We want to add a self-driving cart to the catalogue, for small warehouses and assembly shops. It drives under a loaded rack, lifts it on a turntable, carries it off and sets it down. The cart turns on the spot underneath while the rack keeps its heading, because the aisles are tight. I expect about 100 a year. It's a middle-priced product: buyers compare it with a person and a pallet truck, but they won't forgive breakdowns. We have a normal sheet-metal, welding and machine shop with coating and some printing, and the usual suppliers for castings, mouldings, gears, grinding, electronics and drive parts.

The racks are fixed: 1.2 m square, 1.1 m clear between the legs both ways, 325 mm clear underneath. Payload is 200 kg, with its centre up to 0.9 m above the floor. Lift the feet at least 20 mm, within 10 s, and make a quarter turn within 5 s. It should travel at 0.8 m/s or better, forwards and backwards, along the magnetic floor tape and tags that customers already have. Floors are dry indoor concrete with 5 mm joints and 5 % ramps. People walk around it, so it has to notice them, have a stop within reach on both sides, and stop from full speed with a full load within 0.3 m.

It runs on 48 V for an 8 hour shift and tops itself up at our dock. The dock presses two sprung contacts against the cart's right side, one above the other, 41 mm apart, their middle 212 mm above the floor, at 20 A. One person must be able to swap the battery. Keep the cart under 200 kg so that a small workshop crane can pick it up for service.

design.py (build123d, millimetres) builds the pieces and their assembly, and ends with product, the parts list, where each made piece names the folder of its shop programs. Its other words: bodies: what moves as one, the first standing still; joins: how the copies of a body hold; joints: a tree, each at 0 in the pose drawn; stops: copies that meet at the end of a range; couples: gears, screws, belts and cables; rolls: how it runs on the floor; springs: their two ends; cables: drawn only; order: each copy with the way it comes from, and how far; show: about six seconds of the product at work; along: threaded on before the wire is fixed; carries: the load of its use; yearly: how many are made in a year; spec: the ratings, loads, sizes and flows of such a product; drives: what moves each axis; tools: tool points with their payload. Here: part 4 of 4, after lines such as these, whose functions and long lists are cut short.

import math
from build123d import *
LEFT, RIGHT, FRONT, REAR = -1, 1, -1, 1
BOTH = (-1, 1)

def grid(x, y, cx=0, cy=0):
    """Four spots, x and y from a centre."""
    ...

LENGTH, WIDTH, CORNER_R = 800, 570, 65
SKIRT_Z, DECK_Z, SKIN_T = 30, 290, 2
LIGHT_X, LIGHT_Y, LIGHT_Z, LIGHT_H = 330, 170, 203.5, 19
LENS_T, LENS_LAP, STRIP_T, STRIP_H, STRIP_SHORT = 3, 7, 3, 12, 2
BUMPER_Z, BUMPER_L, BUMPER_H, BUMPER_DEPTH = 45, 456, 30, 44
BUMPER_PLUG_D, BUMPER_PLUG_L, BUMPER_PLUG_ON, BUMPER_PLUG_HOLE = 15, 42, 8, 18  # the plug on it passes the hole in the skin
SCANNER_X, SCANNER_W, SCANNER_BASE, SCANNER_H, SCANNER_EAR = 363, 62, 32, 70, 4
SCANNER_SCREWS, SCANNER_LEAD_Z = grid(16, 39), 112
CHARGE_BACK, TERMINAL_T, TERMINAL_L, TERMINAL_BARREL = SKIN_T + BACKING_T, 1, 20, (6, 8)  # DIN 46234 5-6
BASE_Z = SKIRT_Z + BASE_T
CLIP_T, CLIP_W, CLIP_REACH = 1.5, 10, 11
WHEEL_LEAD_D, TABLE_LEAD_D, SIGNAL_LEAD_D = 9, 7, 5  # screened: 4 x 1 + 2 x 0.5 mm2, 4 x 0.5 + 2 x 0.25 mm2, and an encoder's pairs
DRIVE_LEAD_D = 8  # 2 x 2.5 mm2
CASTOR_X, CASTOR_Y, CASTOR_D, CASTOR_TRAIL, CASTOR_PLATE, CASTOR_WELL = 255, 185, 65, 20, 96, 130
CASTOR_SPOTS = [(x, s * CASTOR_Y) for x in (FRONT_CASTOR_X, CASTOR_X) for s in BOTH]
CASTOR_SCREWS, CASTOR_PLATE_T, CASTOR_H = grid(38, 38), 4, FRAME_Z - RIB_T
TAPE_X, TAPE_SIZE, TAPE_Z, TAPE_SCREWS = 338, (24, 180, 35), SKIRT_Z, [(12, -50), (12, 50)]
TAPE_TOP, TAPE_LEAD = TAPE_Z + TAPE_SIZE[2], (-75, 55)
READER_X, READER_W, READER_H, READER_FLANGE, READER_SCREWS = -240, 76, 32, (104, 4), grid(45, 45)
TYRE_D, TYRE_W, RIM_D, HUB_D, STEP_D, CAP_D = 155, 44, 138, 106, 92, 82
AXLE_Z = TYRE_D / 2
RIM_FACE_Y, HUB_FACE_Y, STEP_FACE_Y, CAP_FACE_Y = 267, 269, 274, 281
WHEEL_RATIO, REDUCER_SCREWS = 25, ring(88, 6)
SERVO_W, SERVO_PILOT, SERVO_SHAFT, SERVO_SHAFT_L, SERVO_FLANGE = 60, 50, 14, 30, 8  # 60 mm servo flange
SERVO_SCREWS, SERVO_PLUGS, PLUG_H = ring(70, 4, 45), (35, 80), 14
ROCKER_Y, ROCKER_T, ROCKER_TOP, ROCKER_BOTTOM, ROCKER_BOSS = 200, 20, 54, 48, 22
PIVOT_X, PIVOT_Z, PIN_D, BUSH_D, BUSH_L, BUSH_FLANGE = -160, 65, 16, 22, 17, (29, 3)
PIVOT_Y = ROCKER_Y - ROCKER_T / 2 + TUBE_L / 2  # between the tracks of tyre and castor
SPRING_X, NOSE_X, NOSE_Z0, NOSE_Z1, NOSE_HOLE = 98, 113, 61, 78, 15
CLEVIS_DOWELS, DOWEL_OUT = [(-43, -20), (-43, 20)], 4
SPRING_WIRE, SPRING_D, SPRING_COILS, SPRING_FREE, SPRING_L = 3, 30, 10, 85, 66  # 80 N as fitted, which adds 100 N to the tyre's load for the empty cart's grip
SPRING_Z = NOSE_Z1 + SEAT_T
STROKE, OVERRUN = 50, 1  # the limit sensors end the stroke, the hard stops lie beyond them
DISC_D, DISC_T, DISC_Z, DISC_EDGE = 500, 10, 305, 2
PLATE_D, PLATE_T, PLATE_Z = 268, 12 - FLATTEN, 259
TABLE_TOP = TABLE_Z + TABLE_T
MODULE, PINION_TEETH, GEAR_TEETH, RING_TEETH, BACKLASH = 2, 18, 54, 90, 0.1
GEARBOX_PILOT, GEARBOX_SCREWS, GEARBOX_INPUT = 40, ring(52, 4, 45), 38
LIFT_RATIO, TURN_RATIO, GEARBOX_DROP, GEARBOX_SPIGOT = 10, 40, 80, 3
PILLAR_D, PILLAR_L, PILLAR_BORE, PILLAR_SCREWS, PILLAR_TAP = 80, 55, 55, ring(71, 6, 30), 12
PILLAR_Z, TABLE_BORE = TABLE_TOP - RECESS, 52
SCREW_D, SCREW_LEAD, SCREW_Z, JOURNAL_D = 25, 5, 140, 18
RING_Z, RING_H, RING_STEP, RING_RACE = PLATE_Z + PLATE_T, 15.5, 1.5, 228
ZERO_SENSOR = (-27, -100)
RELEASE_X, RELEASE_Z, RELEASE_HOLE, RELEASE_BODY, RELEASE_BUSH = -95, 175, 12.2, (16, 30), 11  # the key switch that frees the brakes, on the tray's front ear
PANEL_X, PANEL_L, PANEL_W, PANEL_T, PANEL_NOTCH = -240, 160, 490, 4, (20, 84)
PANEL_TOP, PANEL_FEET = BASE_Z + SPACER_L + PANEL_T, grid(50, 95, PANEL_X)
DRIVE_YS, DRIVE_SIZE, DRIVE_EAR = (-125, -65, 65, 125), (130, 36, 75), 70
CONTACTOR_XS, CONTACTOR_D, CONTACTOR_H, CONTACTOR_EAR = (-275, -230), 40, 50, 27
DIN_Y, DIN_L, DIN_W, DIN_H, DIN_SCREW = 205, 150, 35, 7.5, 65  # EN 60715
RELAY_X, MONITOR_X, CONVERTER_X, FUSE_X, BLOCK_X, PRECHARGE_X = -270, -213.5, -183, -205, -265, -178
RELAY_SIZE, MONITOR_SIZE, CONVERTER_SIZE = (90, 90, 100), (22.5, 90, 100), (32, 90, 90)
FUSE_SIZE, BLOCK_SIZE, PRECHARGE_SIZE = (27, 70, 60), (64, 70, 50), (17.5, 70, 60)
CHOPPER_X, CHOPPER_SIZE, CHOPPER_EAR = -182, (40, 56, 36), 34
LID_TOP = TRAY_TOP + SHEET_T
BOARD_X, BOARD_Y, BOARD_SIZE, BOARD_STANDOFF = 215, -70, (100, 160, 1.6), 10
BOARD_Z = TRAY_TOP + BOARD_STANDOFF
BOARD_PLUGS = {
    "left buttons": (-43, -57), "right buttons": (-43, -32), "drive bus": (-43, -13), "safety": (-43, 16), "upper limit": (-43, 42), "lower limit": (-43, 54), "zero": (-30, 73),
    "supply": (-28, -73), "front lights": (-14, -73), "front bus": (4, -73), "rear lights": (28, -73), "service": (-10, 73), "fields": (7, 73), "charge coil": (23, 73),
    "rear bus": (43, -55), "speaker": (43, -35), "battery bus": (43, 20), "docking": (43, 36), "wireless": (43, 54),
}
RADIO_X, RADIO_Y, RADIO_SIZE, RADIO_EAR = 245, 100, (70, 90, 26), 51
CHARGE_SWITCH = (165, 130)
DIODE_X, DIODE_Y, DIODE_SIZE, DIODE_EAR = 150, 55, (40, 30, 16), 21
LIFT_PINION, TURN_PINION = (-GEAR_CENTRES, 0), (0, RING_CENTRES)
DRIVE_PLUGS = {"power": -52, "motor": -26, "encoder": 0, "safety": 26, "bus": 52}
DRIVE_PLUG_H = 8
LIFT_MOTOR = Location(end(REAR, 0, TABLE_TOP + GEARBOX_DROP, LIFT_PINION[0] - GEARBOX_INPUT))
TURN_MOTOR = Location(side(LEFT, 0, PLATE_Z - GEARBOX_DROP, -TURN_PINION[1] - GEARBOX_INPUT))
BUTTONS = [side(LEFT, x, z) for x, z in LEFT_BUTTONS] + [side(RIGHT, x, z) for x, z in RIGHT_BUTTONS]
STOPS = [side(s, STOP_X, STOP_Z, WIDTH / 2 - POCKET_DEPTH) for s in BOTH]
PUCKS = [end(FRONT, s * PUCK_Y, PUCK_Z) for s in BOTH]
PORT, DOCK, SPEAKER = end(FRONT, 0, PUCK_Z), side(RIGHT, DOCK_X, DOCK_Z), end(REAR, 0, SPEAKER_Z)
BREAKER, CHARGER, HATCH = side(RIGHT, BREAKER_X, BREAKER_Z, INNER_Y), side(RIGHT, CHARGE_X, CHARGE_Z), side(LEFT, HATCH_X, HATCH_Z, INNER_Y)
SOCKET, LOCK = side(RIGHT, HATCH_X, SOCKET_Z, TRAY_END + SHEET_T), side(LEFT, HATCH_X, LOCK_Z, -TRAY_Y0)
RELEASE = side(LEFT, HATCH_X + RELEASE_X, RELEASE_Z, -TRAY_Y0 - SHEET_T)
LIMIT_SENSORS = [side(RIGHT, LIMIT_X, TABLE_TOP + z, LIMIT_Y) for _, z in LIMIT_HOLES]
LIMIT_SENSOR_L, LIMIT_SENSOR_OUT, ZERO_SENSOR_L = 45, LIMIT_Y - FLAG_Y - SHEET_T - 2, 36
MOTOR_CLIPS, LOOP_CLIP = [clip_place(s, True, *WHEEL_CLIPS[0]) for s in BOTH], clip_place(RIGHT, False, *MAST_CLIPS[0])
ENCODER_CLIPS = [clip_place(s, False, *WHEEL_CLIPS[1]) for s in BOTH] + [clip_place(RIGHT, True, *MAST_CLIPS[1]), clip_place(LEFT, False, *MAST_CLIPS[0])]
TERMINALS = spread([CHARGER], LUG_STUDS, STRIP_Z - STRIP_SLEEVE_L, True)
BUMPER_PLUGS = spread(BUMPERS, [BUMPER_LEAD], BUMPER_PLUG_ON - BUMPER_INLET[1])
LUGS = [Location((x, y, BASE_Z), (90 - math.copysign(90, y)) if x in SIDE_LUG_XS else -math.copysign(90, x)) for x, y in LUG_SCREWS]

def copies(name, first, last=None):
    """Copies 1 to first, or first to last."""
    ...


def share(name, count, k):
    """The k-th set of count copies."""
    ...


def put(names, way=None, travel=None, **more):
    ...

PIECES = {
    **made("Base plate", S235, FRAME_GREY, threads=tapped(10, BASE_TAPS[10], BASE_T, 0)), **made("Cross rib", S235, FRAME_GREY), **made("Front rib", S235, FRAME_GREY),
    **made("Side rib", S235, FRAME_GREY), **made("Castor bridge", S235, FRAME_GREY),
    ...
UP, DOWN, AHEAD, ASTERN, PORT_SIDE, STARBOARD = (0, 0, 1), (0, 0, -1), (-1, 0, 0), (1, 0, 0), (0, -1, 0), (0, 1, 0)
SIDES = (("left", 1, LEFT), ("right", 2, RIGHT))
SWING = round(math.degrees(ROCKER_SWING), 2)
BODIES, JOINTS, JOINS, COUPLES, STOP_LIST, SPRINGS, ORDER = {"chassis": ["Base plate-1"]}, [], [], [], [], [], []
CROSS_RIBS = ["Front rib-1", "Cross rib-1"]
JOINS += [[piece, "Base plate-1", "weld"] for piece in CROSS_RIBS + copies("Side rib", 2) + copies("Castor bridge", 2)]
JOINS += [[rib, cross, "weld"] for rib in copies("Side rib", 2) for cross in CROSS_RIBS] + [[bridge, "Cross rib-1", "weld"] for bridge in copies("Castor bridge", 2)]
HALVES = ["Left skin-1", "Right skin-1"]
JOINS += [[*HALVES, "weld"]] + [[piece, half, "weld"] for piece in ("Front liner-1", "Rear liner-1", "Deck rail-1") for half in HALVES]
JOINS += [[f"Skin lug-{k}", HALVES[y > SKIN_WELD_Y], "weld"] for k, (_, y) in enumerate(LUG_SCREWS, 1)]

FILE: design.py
JOINS += [[*pair, "weld"] for k, half in enumerate(HALVES, 1) for pair in ((f"Wheel arch-{k}", half), (f"Stop pocket-{k}", half), (f"Stop pocket-{k}", f"Pocket floor-{k}"))]
for k in range(1, 5):
    JOINS += [[f"Hatch stop-{k}", HALVES[0], "weld"], [f"Magnet-{k}", f"Hatch stop-{k}", "glue"], [f"Lens-{k}", HALVES[k % 2 == 0], "glue"], [f"Light strip-{k}", f"Lens-{k}", "glue"],
              [f"Clevis dowel-{k}", "Base plate-1", "press"], [f"Pivot bush-{k}", f"Pivot tube-{(k + 1) // 2}", "press"],
              [f"Guide bush-{k}", f"Post-{k}", "press"], [f"Shaft dowel-{k}", f"Guide shaft-{k}", "press"], [f"Ring dowel-{k}", "Slewing outer ring-1" if k < 3 else "Slewing inner ring-1", "press"]]
JOINS += [[piece, "Control panel-1", "press"] for piece in copies("Standoff", 6) + copies("Lid nut", 6)] + [[nut, "Battery tray-1", "press"] for nut in copies("Tray nut", 2)]
JOINS += [[nut, liner, "press"] for k, liner in enumerate(("Front liner-1", "Rear liner-1"), 1) for nut in share("Scanner nut", 4, k)]
JOINS += [["Safety relay-1", "DIN rail-1", "snap"], ["Converter-1", "DIN rail-1", "snap"], ["Fuse holder-1", "DIN rail-2", "snap"], ["Distribution block-1", "DIN rail-2", "snap"],
          ["Precharge resistor-1", "DIN rail-2", "snap"], ["Speed monitor-1", "DIN rail-1", "snap"],
          ["Lock pad-1", "Lock bar-1", "glue"], ["Gear key-1", "Spindle-1", "press"], ["Grommet-1", "Front liner-1", "snap"], ["Grommet-2", "Rear liner-1", "snap"]]
JOINS += [["Spindle bearing outer-1", "Pillar-1", "press"], ["Spindle bearing inner-2", "Spindle-1", "press"], ["Pinion bearing inner-1", "Pinion-2", "press"]]

ORDER += [put("Base plate-1"), put(CROSS_RIBS, UP, 60), put(copies("Side rib", 2), UP, 110), put(copies("Castor bridge", 2), UP, 60), put(copies("Clevis dowel", 4), UP, 20),
          put(copies("Tape bracket", 2), UP, 40), put(copies("Tape bracket screw", 4), UP, 40), put(copies("Tape sensor", 2), DOWN, 50), put(copies("Tape sensor screw", 4), DOWN, 50),
          put("Tag reader-1", DOWN, 40), put(copies("Reader screw", 4), DOWN, 20), put(copies("Jam nut", 2), UP, 30),
          put(["Cable duct-1", "Motor cable clip-1", "Loop clip-1", "Signal cable clip-2"], PORT_SIDE, 20), put([f"Clip screw-{k}" for k in (1, 2, 5, 7, 9)], PORT_SIDE, 45),
          put(["Cable duct-2", "Motor cable clip-2", *(f"Signal cable clip-{k}" for k in (1, 3, 4))], STARBOARD, 20), put([f"Clip screw-{k}" for k in (3, 4, 6, 8, 10, 11)], STARBOARD, 45)]

for name, k, s in SIDES:
    rocker_name, wheel, motor, out, inward = f"{name} rocker", f"{name} wheel", f"{name} wheel rotor", (0, s, 0), (0, -s, 0)
    BODIES |= {rocker_name: [f"Rocker-{k}", f"Wheel motor-{k}", f"Hub carrier-{k}", f"Spring seat-{k}", *share("Pivot bush", 2, k), *share("Reducer screw", 6, k), *share("Motor screw", 4, k),
                             f"Pivot tube-{k}", f"Castor arm-{k}", f"Castor plate-{k}", *share("Arm screw", 2, k), *share("Castor screw", 4, k)],
               wheel: [f"Hub-{k}", f"Rim-{k}", f"Tyre-{k}", *share("Rim screw", 6, k), *share("Hub cap screw", 3, k)], motor: [f"Wheel rotor-{k}", f"Hub sun-{k}"]}
    JOINTS += [{"name": rocker_name, "type": "hinge", "on": "chassis", "moves": rocker_name, "at": [PIVOT_X, s * PIVOT_Y, PIVOT_Z], "axis": [0, 1, 0], "range": [-SWING, SWING]},
               {"name": wheel, "type": "hinge", "on": rocker_name, "moves": wheel, "at": [0, s * (RIM_FACE_Y - TYRE_W / 2), AXLE_Z], "axis": [0, -1, 0]},
               {"name": motor, "type": "hinge", "on": rocker_name, "moves": motor, "at": [0, s * (ROCKER_Y - 50), AXLE_Z], "axis": [0, -1, 0]}]
    COUPLES += [{"follows": motor, "drive": wheel, "ratio": -WHEEL_RATIO, "between": [f"Hub sun-{k}", f"Hub-{k}"], "unit": True}]
    STOP_LIST += [{"joint": rocker_name, "at": SWING, "between": [f"Rocker-{k}", f"Jam nut-{k}"]}, {"joint": rocker_name, "at": -SWING, "between": [f"Spring seat-{k}", f"Spring cap-{k}"]}]
    SPRINGS += [{"copy": f"Spring-{k}", "from": [rocker_name, [SPRING_X, s * ROCKER_Y, SPRING_Z]], "to": ["chassis", [SPRING_X, s * ROCKER_Y, SPRING_Z + SPRING_L]]}]
    JOINS += [[f"Tyre-{k}", f"Rim-{k}", "overmould"], [f"Pin clip-{k}", f"Pivot pin-{k}", "snap"], [f"Pivot tube-{k}", f"Rocker-{k}", "press"]]
    ORDER += [
        {"group": f"{name} tyred rim", "steps": [put(f"Rim-{k}"), put(f"Tyre-{k}", in_place="poured")]},
        {"group": f"{name} drive unit", "steps": [
            put(f"Rocker-{k}"), put(f"Pivot tube-{k}", out, 25), put(f"Pivot bush-{2 * k - 1}", PORT_SIDE, 25), put(f"Pivot bush-{2 * k}", STARBOARD, 25),
            put([f"Hub carrier-{k}", f"Hub sun-{k}", f"Hub-{k}"], out, 30), put(share("Hub cap screw", 3, k), out, 20), put(share("Reducer screw", 6, k), inward, 40),
            put([f"Wheel motor-{k}", f"Wheel rotor-{k}"], inward, 45), put(share("Motor screw", 4, k), inward, 130),
            put(f"@{name} tyred rim", out, 70), put(share("Rim screw", 6, k), out, 50),
            put(f"Clevis-{k}", DOWN, 60), put(f"Pivot pin-{k}", out, 110), put(f"Pin clip-{k}", UP, 30), put(share("Pin screw", 2, k), UP, 15)]},
        put(f"@{name} drive unit", path=[[0, 0, DOWEL_OUT + 1], [0, s * 260, 0]]), put(share("Clevis screw", 4, k), DOWN, 30), put(f"Castor arm-{k}", UP, 40), put(share("Arm screw", 2, k), UP, 30)]
for k, (x, y) in enumerate(CASTOR_SPOTS, 1):
    swivel, wheel, carrier = f"castor {k} swivel", f"castor {k} wheel", "chassis" if x > 0 else "left rocker" if y < 0 else "right rocker"
    BODIES |= {swivel: [f"Castor fork-{k}"], wheel: [f"Castor wheel-{k}"]}
    JOINTS += [{"name": swivel, "type": "hinge", "on": carrier, "moves": swivel, "at": [x, y, CASTOR_H - 6], "axis": [0, 0, 1]},
               {"name": wheel, "type": "hinge", "on": swivel, "moves": wheel, "at": [x + CASTOR_TRAIL, y, CASTOR_D / 2], "axis": [0, -1, 0]}]
    ORDER += [put([f"Castor plate-{k}", f"Castor fork-{k}", f"Castor wheel-{k}"], DOWN, 90), put(share("Castor screw", 4, k), DOWN, 60)]
ORDER += [put(copies("Spring seat", 2), UP, 30), put(copies("Spring", 2), UP, 30), put(copies("Spring cap", 2), UP, 70), put(copies("Spring bolt", 2), UP, 130)]

ORDER += [
    {"group": "tray", "steps": [put("Battery tray-1"), put(copies("Tray nut", 2), STARBOARD, 10), put(copies("Battery buffer", 2), PORT_SIDE, 20), put(copies("Buffer nut", 2), STARBOARD, 15),
                                put("Brake key switch-1", STARBOARD, 15), put("Key switch nut-1", PORT_SIDE, 15)]},
    put("@tray", UP, 130), put(copies("Tray screw", 4), UP, 130), put(copies("Runner", 2), UP, 130), put(copies("Runner screw", 6), UP, 130),
    put("Battery socket-1", STARBOARD, 90), put(copies("Socket screw", 2), STARBOARD, 80),
    {"group": "controls", "steps": [put("Control panel-1"), put(copies("Standoff", 6) + copies("Lid nut", 6), DOWN, 15), put("Control board-1", UP, 15), put(copies("Board screw", 6), UP, 15),
                                    put(["Wireless client-1", "Contactor-3", "Charge diode-1"], UP, 20), put(copies("Device screw", 19, 24), UP, 60)]},
    put("@controls", UP, 20), put(copies("Lid screw", 4), UP, 40),
    put(copies("Spacer", 4), UP, 160), put("Power panel-1", UP, 150), put(copies("Panel screw", 4), UP, 170), put(copies("Servo drive", 4) + copies("DIN rail", 2) + copies("Contactor", 2), UP, 150),
    put("Brake chopper-1", UP, 150), put(copies("Device screw", 18), UP, 150), put(["Safety relay-1", "Converter-1", "Fuse holder-1", "Distribution block-1", "Precharge resistor-1"], UP, 150),
    put("Speed monitor-1", UP, 150),
]

BODIES |= {
    "lift": ["Lift plate-1", "Ball screw-1", "Slewing outer ring-1", "Turn gearbox-1", "Table motor-2", "Zero sensor-1", "Zero sensor nut-1", "Limit flag-1", "Stop washer-5", "Washer screw-5", "Pinion bearing outer-1",
             *copies("Post", 4), *copies("Guide bush", 4), *copies("Post screw", 16), *copies("Ring screw", 8), *copies("Ring dowel", 2),
             *copies("Lift screw", 23, 26), *share("Motor screw", 4, 4), *share("Limit screw", 2, 2)],
    "lift nut": ["Spindle-1", "Bearing spacer-1", "Lift gear-1", "Gear key-1", "Lock nut-1", "Ball nut-1", *copies("Ball nut screw", 6), *copies("Spindle bearing inner", 2)],
    "lift pinion": ["Lift gearbox output-1", "Pinion-1", "End washer-1", "Pinion screw-1"], "lift rotor": ["Table rotor-1", "Lift gearbox input-1"],
    "turntable": ["Slewing inner ring-1", "Turn plate-1", "Disc-1", *copies("Turn plate screw", 6), *copies("Disc screw", 6), *share("Ring dowel", 2, 2)],
    "turn pinion": ["Turn gearbox output-1", "Pinion-2", "Pinion bearing inner-1", "End washer-2", "Pinion screw-2"], "turn rotor": ["Table rotor-2", "Turn gearbox input-1"],
    "hatch": ["Hatch-1", "Hatch pull-1", *copies("Pull nut", 2)],
}
JOINTS += [
    {"name": "lift", "type": "slide", "on": "chassis", "moves": "lift", "at": [0, 0, PLATE_Z], "axis": [0, 0, 1], "range": [-OVERRUN, STROKE + OVERRUN]},
    {"name": "lift nut", "type": "hinge", "on": "chassis", "moves": "lift nut", "at": [0, 0, PILLAR_Z + PILLAR_L / 2], "axis": [0, 0, 1]},
    {"name": "lift pinion", "type": "hinge", "on": "chassis", "moves": "lift pinion", "at": [*LIFT_PINION, TABLE_TOP], "axis": [0, 0, 1]},
    {"name": "lift rotor", "type": "hinge", "on": "chassis", "moves": "lift rotor", "at": list(LIFT_MOTOR.position), "axis": [1, 0, 0]},
    {"name": "turntable", "type": "hinge", "on": "lift", "moves": "turntable", "at": [0, 0, RING_Z + RING_H / 2], "axis": [0, 0, 1]},
    {"name": "turn pinion", "type": "hinge", "on": "lift", "moves": "turn pinion", "at": [*TURN_PINION, PLATE_Z], "axis": [0, 0, 1]},
    {"name": "turn rotor", "type": "hinge", "on": "lift", "moves": "turn rotor", "at": list(TURN_MOTOR.position), "axis": [0, 1, 0]},
    {"name": "hatch", "type": "slide", "on": "chassis", "moves": "hatch", "at": list(HATCH.origin), "axis": [0, -1, 0], "range": [0, 40], "loose": True, "holds_by": ["Magnet-1", "Hatch-1"]},
]
COUPLES += [
    {"follows": "lift nut", "drive": "lift", "ratio": -360 / SCREW_LEAD, "between": ["Ball nut-1", "Ball screw-1"], "unit": True},
    {"follows": "lift pinion", "drive": "lift nut", "ratio": -GEAR_TEETH / PINION_TEETH, "between": ["Pinion-1", "Lift gear-1"]},
    {"follows": "lift rotor", "drive": "lift pinion", "ratio": LIFT_RATIO, "between": ["Lift gearbox input-1", "Lift gearbox output-1"], "unit": True},
    {"follows": "turn pinion", "drive": "turntable", "ratio": RING_TEETH / PINION_TEETH, "between": ["Pinion-2", "Slewing inner ring-1"]},
    {"follows": "turn rotor", "drive": "turn pinion", "ratio": TURN_RATIO, "between": ["Turn gearbox input-1", "Turn gearbox output-1"], "unit": True},
]
STOP_LIST += [{"joint": "lift", "at": -OVERRUN, "between": ["Post-1", "Buffer-1"]}, {"joint": "lift", "at": STROKE + OVERRUN, "between": ["Post-1", "Stop washer-1"]}]

for k in range(1, 5):
    ORDER += [{"group": f"post {k}", "steps": [put(f"Post-{k}"), put(f"Guide bush-{k}", DOWN, 80)]}, {"group": f"shaft {k}", "steps": [put(f"Guide shaft-{k}"), put(f"Shaft dowel-{k}", DOWN, 15)]}]
ORDER += [
    {"group": "steadied pinion", "steps": [put("Pinion-2"), put(["Pinion bearing inner-1", "Pinion bearing outer-1"], DOWN, 15)]},
    {"group": "spindle", "steps": [put("Spindle-1"), put(["Spindle bearing outer-2", "Spindle bearing inner-2"], DOWN, 110), put("Bearing spacer-1", DOWN, 100)]},
    {"group": "slewing ring", "steps": [put(["Slewing outer ring-1", "Slewing inner ring-1"]), put(share("Ring dowel", 2, 1), DOWN, 15), put(share("Ring dowel", 2, 2), UP, 15)]},
    {"group": "lifted plate", "steps": [
        put("Lift plate-1"), put(["Turn gearbox-1", "Turn gearbox input-1", "Turn gearbox output-1"], DOWN, 45), put(copies("Lift screw", 23, 26), UP, 30),
        put(["Table motor-2", "Table rotor-2"], STARBOARD, 45), put(share("Motor screw", 4, 4), STARBOARD, 120), put("@steadied pinion", UP, 35), put("End washer-2", UP, 15), put("Pinion screw-2", UP, 25),
        put("Zero sensor-1", DOWN, 25), put("Zero sensor nut-1", DOWN, 35), put("Limit flag-1", DOWN, 20), put(share("Limit screw", 2, 2), DOWN, 110)]},
    {"group": "lift unit", "steps": [
        put("Pillar-1"), put(["Spindle bearing outer-1", "Spindle bearing inner-1"], DOWN, 25), put("@spindle", UP, 110), put("Gear key-1", ASTERN, 12), put("Lift base-1", DOWN, 50), put(copies("Lift screw", 6), DOWN, 50),
        put(["Lift gearbox-1", "Lift gearbox input-1", "Lift gearbox output-1"], UP, 140), put(copies("Lift screw", 7, 10), DOWN, 40),
        put("Lift gear-1", DOWN, 45), put("Lock nut-1", DOWN, 20), put("Pinion-1", DOWN, 45), put("End washer-1", DOWN, 15), put("Pinion screw-1", DOWN, 25),
        put("Gear guard-1", DOWN, 40), put(copies("Guard screw", 3), DOWN, 45),
        put(["Table motor-1", "Table rotor-1"], AHEAD, 45), put(share("Motor screw", 4, 3), AHEAD, 120),
        put(["Ball nut-1", "Ball screw-1"], UP, 110), put(copies("Ball nut screw", 6), UP, 50),
        put("Limit bracket-1", UP, 110), put(share("Limit screw", 2, 1), UP, 110), put(copies("Limit sensor", 2), STARBOARD, 30), put(share("Sensor nut", 2, 1), STARBOARD, 30), put(share("Sensor nut", 2, 2), PORT_SIDE, 25),
        put(copies("Lift leg", 4), DOWN, 40), put(copies("Lift screw", 11, 22), UP, 140), *[put(f"@shaft {k}", UP, 190) for k in range(1, 5)], put(copies("Buffer", 4), UP, 140),
        *[put(f"@post {k}", UP, 135) for k in range(1, 5)], put(copies("Stop washer", 4), UP, 15), put(copies("Washer screw", 4), UP, 30),
        put("@lifted plate", UP, 140), put(copies("Post screw", 16), UP, 30), put("Stop washer-5", UP, 25), put("Washer screw-5", UP, 30),
        put("@slewing ring", UP, 30), put(copies("Ring screw", 8), UP, 30), put("Turn plate-1", UP, 20), put(copies("Turn plate screw", 6), UP, 25)]},
    put("@lift unit", path=[[0, 0, 2], [-6, 0, 0], [0, 0, 220]]), put(copies("Leg bolt", 4), DOWN, 40),

    *[{"group": f"liner {k}", "steps": [put(liner), put(share("Scanner nut", 4, k), DOWN, 10)]} for k, liner in enumerate(("Front liner-1", "Rear liner-1"), 1)],
    {"group": "skin", "steps": [
        put("Left skin-1"), put("Right skin-1", STARBOARD, 30), put("@liner 1", UP, 220), put("@liner 2", UP, 220), put(copies("Wheel arch", 2), DOWN, 150), put(copies("Skin lug", len(LUGS)), DOWN, 25),
        put("Stop pocket-1", STARBOARD, 30), put("Stop pocket-2", PORT_SIDE, 30), put("Pocket floor-1", STARBOARD, 30), put("Pocket floor-2", PORT_SIDE, 30),
        put(copies("Hatch stop", 4), STARBOARD, 70), put("Deck rail-1", UP, 20), put(copies("Magnet", 4), PORT_SIDE, 15),
        *[put(f"{piece}-{k}", path=[[-10 * x, -45 * y, 0], [-35 * x, 0, 0], [0, 0, 130]]) for piece in ("Lens", "Light strip") for k, (x, y) in enumerate(grid(1, 1), 1)],
        put("Grommet-1", AHEAD, 85), put("Grommet-2", ASTERN, 85), put("Scanner-1", AHEAD, 80), put("Scanner-2", ASTERN, 80), put(copies("Scanner screw", 8), UP, 210),
        put("Bumper-1", AHEAD, 20), put(copies("Fitting screw", 4), path=[[30, 0, 0], [0, 0, -40]]), put(["Bumper-2", "Speaker-1"], ASTERN, 40),
        put(copies("Fitting screw", 5, 8), path=[[-30, 0, 0], [0, 0, -40]]), put(copies("Fitting screw", 9, 12), path=[[-80, 0, 0], [0, 0, 110]]),
        *[step for _, k, s in SIDES for step in (put([f"{piece} button-{k}" for piece in ("Stop", "Start", "Pause", "Reset")], (0, s, 0), 80),
                                                put([*share("Button nut", 3, k), f"Button nut-{6 + k}"], (0, -s, 0), 50))],
        put([*copies("Antenna", 2), "Service socket-1"], AHEAD, 35), put([*copies("Antenna nut", 2), "Socket nut-1"], ASTERN, 35), put("Docking sensor-1", STARBOARD, 35), put("Socket nut-2", PORT_SIDE, 35),
        put("Breaker-1", path=[[0, -120, 0], [0, 0, 150]]), put(copies("Breaker screw", 4), STARBOARD, 15),
        put("Charge plate-1", STARBOARD, 15), put(copies("Charge plate washer", 2), STARBOARD, 15), put(copies("Charge plate screw", 2), STARBOARD, 25),
        put("Charge backing-1", PORT_SIDE, 20), put(share("Charge plate washer", 2, 2), PORT_SIDE, 15), put(copies("Charge plate nut", 2), PORT_SIDE, 15),
        put(copies("Strip sleeve", 2) + copies("Strip spacer", 4), STARBOARD, 20), put(copies("Charge strip", 2), STARBOARD, 15), put(copies("Strip screw", 6), STARBOARD, 35),
        put(copies("Charge lug", 2), PORT_SIDE, 20), put(copies("Strip washer", 6), PORT_SIDE, 20), put(copies("Strip nut", 6), PORT_SIDE, 20)]},
    put("@skin", UP, 300), put(copies("Skin screw", len(LUGS)), DOWN, 25), *[put(f"Bumper plug-{k}", path=[[-12 * e, 0, 0], [0, 0, -40]]) for k, e in enumerate(BOTH, 1)],
    put("Battery-1", PORT_SIDE, 520), {"group": "lock", "steps": [put("Lock bar-1"), put("Lock pad-1", STARBOARD, 10)]}, put("@lock", PORT_SIDE, 60), put(copies("Lock screw", 2), PORT_SIDE, 60),
    {"group": "battery hatch", "steps": [put("Hatch-1"), put("Hatch pull-1", PORT_SIDE, 20), put(copies("Pull nut", 2), STARBOARD, 15)]}, put("@battery hatch", PORT_SIDE, 30),
    put("Deck-1", UP, 30), put(copies("Deck screw", 12), UP, 15), put("Disc-1", UP, 20), put(copies("Disc screw", 6), UP, 20),
]


# ---------------------------------------------------------------- harness
def cable(d, finish, start, legs, finish_at, lead=()):
    """From terminal to terminal, leg by leg along the axes: "z250" goes to that height, a bare "z" to the far terminal's. lead: points on a moving body, before the start."""
    corners, bend = [Vector(start)], 3.5 * d
    for leg in legs.split():
        k, place = "xyz".index(leg[0]), list(corners[-1])
        place[k] = float(leg[1:]) if leg[1:] else finish_at[k]
        corners.append(Vector(*place))
    ways = [(b - a).normalized() for a, b in zip(corners, corners[1:])]
    points = [(corners[0], ways[0])]
    for corner, before, after in zip(corners[1:], ways, ways[1:]):
        points += [(corner - before * bend, before), (corner + after * bend, after)]
    points.append((corners[-1], ways[-1]))
    return {"d": d, "finish": finish, "through": [*lead, *(["chassis", [round(v, 2) for v in p], [round(v) for v in way]] for p, way in points)]}


def plug(name):
    return BOARD_X + BOARD_PLUGS[name][0], BOARD_Y + BOARD_PLUGS[name][1], BOARD_Z + BOARD_SIZE[2]


def drive_plug(k, name, dx=0):
    return PANEL_X + DRIVE_PLUGS[name] + dx, DRIVE_YS[k], PANEL_TOP + DRIVE_SIZE[2] + DRIVE_PLUG_H


def din_terminal(x, s, size, dx, dy):
    """On the top of a device, or on its lower shoulder."""
    return x + dx, s * DIN_Y + dy, PANEL_TOP + DIN_H + size[2] - 14 * (abs(dy) > size[1] / 2 - 16)


def block(dx, dy):
    return din_terminal(BLOCK_X, RIGHT, BLOCK_SIZE, dx, dy)


def relay(dx, dy):
    return din_terminal(RELAY_X, LEFT, RELAY_SIZE, dx, dy)


def monitor(dy):
    return din_terminal(MONITOR_X, LEFT, MONITOR_SIZE, 0, dy)


def converter(dx, dy):
    return din_terminal(CONVERTER_X, LEFT, CONVERTER_SIZE, dx, dy)


def fuse(dx, dy):
    return din_terminal(FUSE_X, RIGHT, FUSE_SIZE, dx, dy)


def precharge(dy):
    return din_terminal(PRECHARGE_X, RIGHT, PRECHARGE_SIZE, 0, dy)


def diode(dx):
    return DIODE_X + dx, DIODE_Y, LID_TOP + DIODE_SIZE[2]


def lug_end(k):
    return tuple((TERMINALS[k] * Pos(TERMINAL_L, 0, TERMINAL_BARREL[0] / 2 + 0.2)).position)


def bumper_lead(k):
    return tuple((BUMPER_PLUGS[k] * Pos(0, 0, -BUMPER_PLUG_L)).position)


def contactor_stud(k, s):
    return CONTACTOR_XS[k], 10 * s, PANEL_TOP + CONTACTOR_H


def charge_stud(s):
    return CHARGE_SWITCH[0], CHARGE_SWITCH[1] + 15 * s, LID_TOP + CONTACTOR_H - 3


def behind(plane, depth, x=0, y=0):
    """A terminal on the back of a fitting."""
    return tuple(round(v, 2) for v in plane.from_local_coords((x, y, -depth)))


def strip_end(e, s, along_side=False):
    r = CORNER_R - SKIN_T - LENS_T - 2.5
    return (e * (LIGHT_X + STRIP_SHORT), s * (WIDTH / 2 - CORNER_R + r), LIGHT_Z) if along_side else (e * (LENGTH / 2 - CORNER_R + r), s * (LIGHT_Y + STRIP_SHORT), LIGHT_Z)


def clipped(place, d):
    """Where a cable that comes from a moving part runs into its P-clip."""
    x, y, z = place.from_local_coords((CLIP_REACH, 0, CLIP_T + d / 2))
    return x + CLIP_W, y, z


def wheel_lead(s, k):
    """From a wheel motor's plug; the free span beyond it follows the rocker."""
    return [[f"{'left' if s == LEFT else 'right'} rocker", [x, s * (ROCKER_Y - ROCKER_T / 2 - SERVO_PLUGS[k]), AXLE_Z], list(AHEAD)] for x in (-PLUG_OUT, -PLUG_OUT - 3)]


def turn_lead(k):
    """From a plug of the turntable's motor; the span beyond it flexes half the stroke each way, on a radius of about seven diameters."""
    return [["lift", [x, TURN_PINION[1] + GEARBOX_INPUT + SERVO_PLUGS[k], PLATE_Z - GEARBOX_DROP], list(AHEAD)] for x in (-PLUG_OUT, -PLUG_OUT - 3)]


def lift_plug(k):
    return LIFT_PINION[0] - GEARBOX_INPUT - SERVO_PLUGS[k], -PLUG_OUT, TABLE_TOP + GEARBOX_DROP


PLUG_OUT = SERVO_W / 2 + PLUG_H
ZERO_LEAD = [["lift", [*ZERO_SENSOR, RING_Z + 0.5 - ZERO_SENSOR_L], list(DOWN)], ["lift", [-55, -120, PLATE_Z - GEARBOX_DROP], list(AHEAD)]]
RED, JET, SERVO, ENCODER, SIGNAL, BUS, SAFETY = "red plastic", "black rubber", "#e8741c plastic", "#2f8f4a plastic", "grey plastic", "#6a3fa0 plastic", "#e8c21a plastic"
CABLES = [
    cable(DRIVE_LEAD_D, JET, block(-27, -23.5), "z225 y z", drive_plug(3, "power")),  # supply of the right wheel's drive
    cable(DRIVE_LEAD_D, JET, block(-27, -8), "z235 y z", drive_plug(2, "power")),  # supply of the turntable's drive
    cable(DRIVE_LEAD_D, JET, block(-27, 8), "z245 y z", drive_plug(1, "power")),  # supply of the lift's drive
    cable(DRIVE_LEAD_D, JET, block(-27, 27), "z255 y z", drive_plug(0, "power")),  # supply of the left wheel's drive
    cable(6, RED, block(-10, -27), "z200 y z", contactor_stud(0, RIGHT)),  # block to the first contactor
    cable(6, RED, contactor_stud(0, LEFT), "z185 x z", contactor_stud(1, LEFT)),  # first to second contactor
    cable(6, RED, contactor_stud(1, RIGHT), "z225 x-285 y x z", block(25, -10)),  # second contactor to the drive rail
    cable(3, RED, (CONTACTOR_XS[1] + 5, -10, PANEL_TOP + CONTACTOR_H - 4), "x-205 y40 z205 y x z", precharge(-10)),  # precharge, from the second contactor's input
    cable(3, RED, precharge(-27), "z180 y150 x y z", block(25, -27)),  # precharge, to the drive rail
    cable(6, JET, block(10, -27), "z215 y z170 x z", (CHOPPER_X, 15, PANEL_TOP + CHOPPER_SIZE[2])),  # drive rail to the brake chopper
    cable(6, RED, behind(SOCKET, -12, 15), "y250 x145 z80 y165 x85 z125 x z190 y z", fuse(0, 27)),  # battery plus to the fuse
    cable(6, JET, behind(SOCKET, -12, -15), "y260 z175 y215 x115 y170 z130 x-155 z190 y x z", block(25, 27)),  # battery minus
    cable(6, RED, fuse(6, -27), "z x y", behind(BREAKER, 50, y=-26)),  # fuse to the main switch
    cable(6, RED, behind(BREAKER, 50, y=29), "y170 x y z", block(25, 10)),  # main switch to the block
    cable(5, RED, lug_end(1), "x185 z180 x240 z x y", charge_stud(RIGHT)),  # upper charging strip to its contactor
    cable(5, RED, charge_stud(LEFT), "y z", diode(15)),  # charging contactor to the diode
    cable(6, RED, diode(-15), "z255 y180 x85 z135 x-85 z210 y225 x y z", fuse(-6, -27)),  # diode to the fuse, on the battery's side of the main switch
    cable(5, JET, lug_end(0), "x185 y210 x80 y155 z135 x-220 z195 y x z", block(10, 27)),  # lower charging strip
    cable(WHEEL_LEAD_D, SERVO, clipped(MOTOR_CLIPS[0], WHEEL_LEAD_D), "x-152 z235 y-210 x y z", drive_plug(0, "motor"), wheel_lead(LEFT, 0)),  # left wheel motor and brake
    cable(WHEEL_LEAD_D, SERVO, clipped(MOTOR_CLIPS[1], WHEEL_LEAD_D), "x-152 z205 y210 z270 x y z", drive_plug(3, "motor"), wheel_lead(RIGHT, 0)),  # right wheel motor and brake
    cable(TABLE_LEAD_D, SERVO, lift_plug(0), "y-70 z265 x-200 y-120 x y z", drive_plug(1, "motor")),  # lift motor and brake
    cable(TABLE_LEAD_D, SERVO, clipped(LOOP_CLIP, TABLE_LEAD_D), "x-180 y z255 x z", drive_plug(2, "motor"), turn_lead(0)),  # turntable motor and brake
    cable(SIGNAL_LEAD_D, ENCODER, clipped(ENCODER_CLIPS[0], SIGNAL_LEAD_D), "x-155 z215 y-85 x y z", drive_plug(0, "encoder"), wheel_lead(LEFT, 1)),  # left wheel encoder
    cable(SIGNAL_LEAD_D, ENCODER, clipped(ENCODER_CLIPS[1], SIGNAL_LEAD_D), "x-155 y85 z215 y x z", drive_plug(3, "encoder"), wheel_lead(RIGHT, 1)),  # right wheel encoder
    cable(SIGNAL_LEAD_D, ENCODER, lift_plug(1), "y z250 x z", drive_plug(1, "encoder")),  # lift encoder
    cable(SIGNAL_LEAD_D, ENCODER, clipped(ENCODER_CLIPS[2], SIGNAL_LEAD_D), "x-175 z240 x y z", drive_plug(2, "encoder"), turn_lead(1)),  # turntable encoder
    cable(4, JET, block(-10, 10), "z210 y-135 x y z", converter(-8, 37)),  # 48 V to the converter
    cable(4, JET, converter(8, 37), "z225 x-145 z125 x75 z240 y-200 x y z", plug("supply")),  # 24 V to the board
    cable(4, JET, converter(-8, -20), "z235 x z", relay(39, -20)),  # 24 V to the safety relay
    cable(4, BUS, plug("drive bus"), "z250 y-155 x100 z125 x z210 y z", drive_plug(0, "bus", 7)),  # CAN to the drives
    cable(4, BUS, drive_plug(0, "bus", -7), "z220 y z", drive_plug(1, "bus", -7)),  # CAN
    cable(4, BUS, drive_plug(1, "bus", 7), "z245 y35 z210 y z", drive_plug(2, "bus", 7)),  # CAN
    cable(4, BUS, drive_plug(2, "bus", -7), "z215 y z", drive_plug(3, "bus", -7)),  # CAN
    cable(4, BUS, behind(SOCKET, -12), "y245 z220 y15 x z255 y z", plug("battery bus")),  # CAN to the battery
    cable(SIGNAL_LEAD_D, SAFETY, relay(17, 37), "z225 x y z", drive_plug(0, "safety")),  # STO and 24 V to the left wheel's drive
    cable(SIGNAL_LEAD_D, SAFETY, relay(17, 20), "z240 x y z", drive_plug(1, "safety")),  # STO and 24 V to the lift's drive
    cable(SIGNAL_LEAD_D, SAFETY, relay(6, 37), "z245 x y z", drive_plug(2, "safety")),  # STO and 24 V to the turntable's drive
    cable(SIGNAL_LEAD_D, SAFETY, relay(6, 20), "z280 x y z", drive_plug(3, "safety")),  # STO and 24 V to the right wheel's drive
    cable(4, SAFETY, behind(STOPS[0], 40), "y z", relay(-6, 5)),  # left stop button
    cable(4, SAFETY, behind(STOPS[1], 40), "y-60 x-330 y x z", relay(-28, 37)),  # right stop button
    cable(SIGNAL_LEAD_D, SAFETY, (-SCANNER_X + SCANNER_W / 2, 0, SCANNER_LEAD_Z), "x-305 y-40 z240 x-345 y x z", relay(-39, 20)),  # front scanner
    cable(SIGNAL_LEAD_D, SAFETY, (SCANNER_X - SCANNER_W / 2, 0, SCANNER_LEAD_Z), "x295 z65 x115 z135 y-160 x-120 z260 y x z", relay(6, 5)),  # rear scanner
    cable(4, SAFETY, bumper_lead(0), "x-316 z78 y80 x-288 y30 x-316 z235 x-355 y x z", relay(-39, 5)),  # front bumper, with a loose bight of 130 mm
    cable(4, SAFETY, bumper_lead(1), "x316 z78 y-60 x288 y-10 x316 z225 y-190 x80 z125 y-160 x-140 z255 x y z", relay(-28, 5)),  # rear bumper, likewise
    cable(4, SAFETY, (CONTACTOR_XS[0] - 15, 0, PANEL_TOP + CONTACTOR_H - 8), "z220 x-340 y x z", relay(-39, 37)),  # coil and mirror contact of the first contactor
    cable(4, SAFETY, (CONTACTOR_XS[1] - 15, 0, PANEL_TOP + CONTACTOR_H - 8), "z220 y-120 x y z", relay(-17, 37)),  # coil and mirror contact of the second contactor
    cable(4, SAFETY, behind(RELEASE, RELEASE_BODY[1]), "y-180 z135 x-125 z225 y x z", relay(28, -37)),  # both contacts of the key switch
    cable(4, ENCODER, drive_plug(0, "encoder", 7), "z235 y-165 x-185 y x z", monitor(5)),  # left wheel's speed, split off its encoder's lead
    cable(4, ENCODER, drive_plug(3, "encoder", -7), "z270 x-280 y x z", monitor(-13)),  # right wheel's speed, likewise
    cable(4, SIGNAL, relay(-6, 37), "z235 y-125 x-125 z135 y-155 x95 z255 x y z", plug("safety")),  # safety relay to the board
    cable(4, SIGNAL, relay(-6, 20), "z250 y-145 x-135 z130 x100 z240 x y z", plug("fields")),  # request for a kind of field, and its answer
    cable(4, SIGNAL, (CHARGE_SWITCH[0], CHARGE_SWITCH[1] - CONTACTOR_D / 2, LID_TOP + 25), "y40 x y z", plug("charge coil")),  # coil and mirror contact of the charging contactor
    cable(3, SIGNAL, behind(SOCKET, -12, -7, 7), "y240 x235 z y195 x200 y x", (CHARGE_SWITCH[0] + CONTACTOR_D / 2, CHARGE_SWITCH[1], 235)),  # the battery socket's pilot loop, in series with that coil
    cable(3, SIGNAL, behind(BUTTONS[0], 36, y=-5), "y-235 x y", behind(BUTTONS[1], 36, y=-5)),  # left buttons
    cable(3, SIGNAL, behind(BUTTONS[1], 36, y=5), "y-235 x y", behind(BUTTONS[2], 36, y=5)),  # left buttons
    cable(4, SIGNAL, behind(BUTTONS[2], 36, y=-5), "y-175 z135 x100 z245 x y z", plug("left buttons")),  # left buttons to the board
    cable(3, SIGNAL, behind(BUTTONS[4], 36, 5), "y235 z y", behind(BUTTONS[5], 36, 5)),  # right buttons
    cable(3, SIGNAL, behind(BUTTONS[3], 36, -5), "y235 z y", behind(BUTTONS[4], 36, -5)),  # right buttons
    cable(4, SIGNAL, behind(BUTTONS[3], 36, 5), "y160 z135 x85 z245 x130 y x z", plug("right buttons")),  # right buttons to the board
    cable(4, SIGNAL, (-TAPE_X, *TAPE_LEAD), "x-305 z95 y z x", (READER_X - READER_W / 2, -20, BASE_Z + 15)),  # front tape sensor to the tag reader
    cable(4, SIGNAL, (READER_X + READER_W / 2, 0, BASE_Z + 15), "x-155 z135 x-110 y-150 x85 z245 y-180 x y z", plug("front bus")),  # tag reader to the board
    cable(4, SIGNAL, (TAPE_X, *TAPE_LEAD), "x310 z245 y x z", plug("rear bus")),  # rear tape sensor
    cable(3, SIGNAL, behind(LIMIT_SENSORS[1], LIMIT_SENSOR_OUT - LIMIT_SENSOR_L), "y30 z250 x y z", plug("upper limit")),  # upper limit
    cable(3, SIGNAL, behind(LIMIT_SENSORS[0], LIMIT_SENSOR_OUT - LIMIT_SENSOR_L), "y25 z235 x y z", plug("lower limit")),  # lower limit
    cable(SIGNAL_LEAD_D, SIGNAL, clipped(ENCODER_CLIPS[3], SIGNAL_LEAD_D), "x-165 z240 y-165 x-80 z135 x85 z250 x y z", plug("zero"), ZERO_LEAD),  # zero mark of the turntable
    cable(4, SIGNAL, behind(DOCK, 26), "y240 x185 z200 x220 z245 y x z", plug("docking")),  # docking sensor
    cable(4, SIGNAL, behind(SPEAKER, 28), "x305 y z265 x z", plug("speaker")),  # speaker
    cable(4, SIGNAL, (RADIO_X + 13, RADIO_Y - RADIO_SIZE[1] / 2, LID_TOP + 20), "y20 z275 x225 z245 y x z", plug("wireless")),  # wireless client
    cable(4, SIGNAL, behind(PORT, 26), "x-195 y175 z225 x-130 z135 x95 z245 x y z", plug("service")),  # service socket
    cable(3, JET, behind(PUCKS[0], 14), "x-295 z225 y165 z135 x100 z230 x200 y z255 x z", (RADIO_X - 20, RADIO_Y - 25, LID_TOP + RADIO_SIZE[2])),  # left antenna
    cable(3, JET, behind(PUCKS[1], 14), "x-320 z130 y155 x90 z155 y180 z225 x z255 y z", (RADIO_X - 20, RADIO_Y + 25, LID_TOP + RADIO_SIZE[2])),  # right antenna
    cable(4, SIGNAL, strip_end(FRONT, LEFT, True), "x-90 z130 y-175 x85 y z245 x140 z275 x z", plug("front lights")),  # front lights
    cable(4, SIGNAL, strip_end(REAR, RIGHT, True), "x295 y x325 z245 x z", plug("rear lights")),  # rear lights
    cable(4, SIGNAL, strip_end(FRONT, LEFT), "y", strip_end(FRONT, RIGHT)),  # front lights, across
    cable(4, SIGNAL, strip_end(REAR, LEFT), "y", strip_end(REAR, RIGHT)),  # rear lights, across
]

PAYLOAD_KG = 200
product = {
    "name": "Autonomous transport cart with lifting turntable",
    "yearly": 100,
    "pieces": PIECES, "bodies": BODIES, "joins": JOINS, "joints": JOINTS, "stops": STOP_LIST, "couples": COUPLES, "springs": SPRINGS,
    "drives": [
        # The drives hold the wheels to 0.8 m/s, for the stop; the motors could do 0.97.
        *[{"joint": f"{name} wheel", "by": [f"Wheel motor-{k}", f"Wheel rotor-{k}"], "rated": 28, "peak": 80, "speed": 592, "brake": True} for name, k, _ in SIDES],
        # The drives' current limits set these ratings, to spare ball screw and gearboxes: at its rated torque the motor would give 18 kN, or 105 N m at the disc.
        {"joint": "lift", "by": ["Table motor-1", "Table rotor-1"], "rated": 6000, "peak": 12000, "speed": 8, "brake": True},
        {"joint": "turntable", "by": ["Table motor-2", "Table rotor-2"], "rated": 60, "peak": 150, "speed": 45, "brake": True},
    ],
    "tools": [{"on": "Disc-1", "at": [0, 0, DISC_Z], "payload_kg": PAYLOAD_KG}],
    "rolls": {"along": [-1, 0, 0], "wheels": [["left wheel", "Tyre-1"], ["right wheel", "Tyre-2"], *[[f"castor {k} wheel", f"Castor wheel-{k}"] for k in range(1, 5)]]},
    "carries": [{"on": ["Disc-1"], "newtons": round(PAYLOAD_KG * 9.81)}],

    # Main rail, 48 V 40 A: battery (60 A) - socket - 50 A fuse - main switch - first pole of the block, in 10 mm2. Minus goes to the second pole.
    # Drive rail, 48 V, 30 A rated: first pole - contactors 1 and 2 in series - third pole - one fused two-core lead to each drive, and one to the brake chopper.
    # Contactor 1 closes first and fills the drives' 4 mF through the 22 ohm that bridge contactor 2 (2.4 A at most); contactor 2 follows after 0.5 s.
    # The chopper holds the rail under 60 V when the battery is full or cut off; the laden cart has 115 J.
    # Charging, 48 V 20 A: upper strip - contactor 3 - diode - the fuse's terminal before the main switch; lower strip - minus. The diode keeps the battery off the strips even if the contactor welds.
    # The board closes contactor 3 once the docking sensor answers, and reads its mirror contact before it drives off. The coil's current runs through the battery socket's pilot loop.
    # So a docked cart is dead when the main switch is off, which parts the block from battery and charger alike, and when the battery is pulled.
    # Control rail, 24 V 5 A, of which 3.6 are used: converter, from the first pole - board (2 A fuse), safety relay and speed monitor. The board makes its own 5 V and 3.3 V.
    # Through the relay it feeds the scanners, the drives' logic, which stays alive in every stop, and the four brakes (0.3 A each).
    # Drives 1 to 4 work the left wheel, the lift, the turntable and the right wheel (15 A, 45 A peak; the motors take 10 or 5 A, and three times that at peak).
    # Each has an orange lead for its motor's phases and 24 V brake, and a green one for the encoder; lift and turntable keep their count with the power off.
    # Violet: CAN from the board through the four drives, and to the battery's BMS.
    # Yellow: stop buttons, bumpers, scanners, key switch (two channels each) and the contactors' mirror contacts are inputs of the safety relay: 21 with reset and the board's requests.
    # Its outputs are the drives' STO (2), the brakes' supply (3), the coils of contactors 1 and 2, the scanners' field lines (6), and state and answer to the board: 15.
    # A scanner makes the drives ramp down; STO and brakes follow after 0.7 s, the contactors stay closed, and the cart goes on by itself once the field is free.
    # The speed monitor reads both wheels' encoders by itself. The board only asks for one of four kinds of field (empty, laden, under a rack, docking), on two complementary pairs.
    # From that and the measured speed and direction the relay chooses one of eight field sets, passes it to the scanners on three complementary pairs, and answers the board.
    # The narrow sets are granted only at creep speed, 0.1 m/s. Above 0.15 m/s with one of them, or on a pair that agrees, the relay stops the cart: in 14 mm, within the bumper's 24 mm of give.
    # The relay's state, the scanners' warning fields and the reset button pass through one lead to the board.
    # To push a stopped cart, take off the hatch and turn the key switch: the relay frees the wheels' brakes only if both contacts close after STO is on and the wheels have stood for 1 s.
    # The brakes drop again above 0.3 m/s, or on a stop button. A contact that is shut alone, or at power-up, is a fault. The pause buttons go to the board only.
    # With a flat battery, a 24 V pack at the service socket feeds the control rail for that and for docking; or the battery is changed through the hatch.
    # Grey, from the board, each with 24 V and return: RS-485 to tag reader and tape sensors, and to wireless client and service socket; inputs from the six buttons,
    # the two limit sensors, the zero sensor and the docking sensor; outputs to the buttons' lamps, the light strips, the speaker and the coil of contactor 3.
    # Each RS-485 and CAN plug of the board has a TVS array beside it, and plugs with unlike pins differ in series or pole count.
    # From front to rear the looms run in the two ducts on the frame. With the deck off, the skin's fittings are unplugged from above.
    # A bumper is unplugged at its own back: from below, or outside, where the plug follows it through the hole in the skin.
    # For work from below, disc and deck come off, and the cart is hoisted by shackles in the four eyes of the side ribs and set on trestles.
    # The disc carries nothing electric, so there is no slip ring. The 80 W or so that are lost inside leave through the steel body, without a fan.
    # A lead with several cores is drawn as one cable, without its plugs, lugs and ties
    "cables": CABLES,
    "order": ORDER,
    "show": [{"move": {"roll": 300}, "seconds": 1.5}, {"light": True, "seconds": 0.5}, {"move": {"lift": STROKE}, "seconds": 1.5}, {"move": {"turntable": 180}, "seconds": 1.5},
             {"move": {"roll": 0}, "seconds": 1.5}, {"move": {"lift": 0}, "seconds": 1}],
    "spec": {"size": [LENGTH + 2 * BUMPER_DEPTH, None, DISC_Z], "grams": 160000, "volts": 48, "run_hours": 8},
}
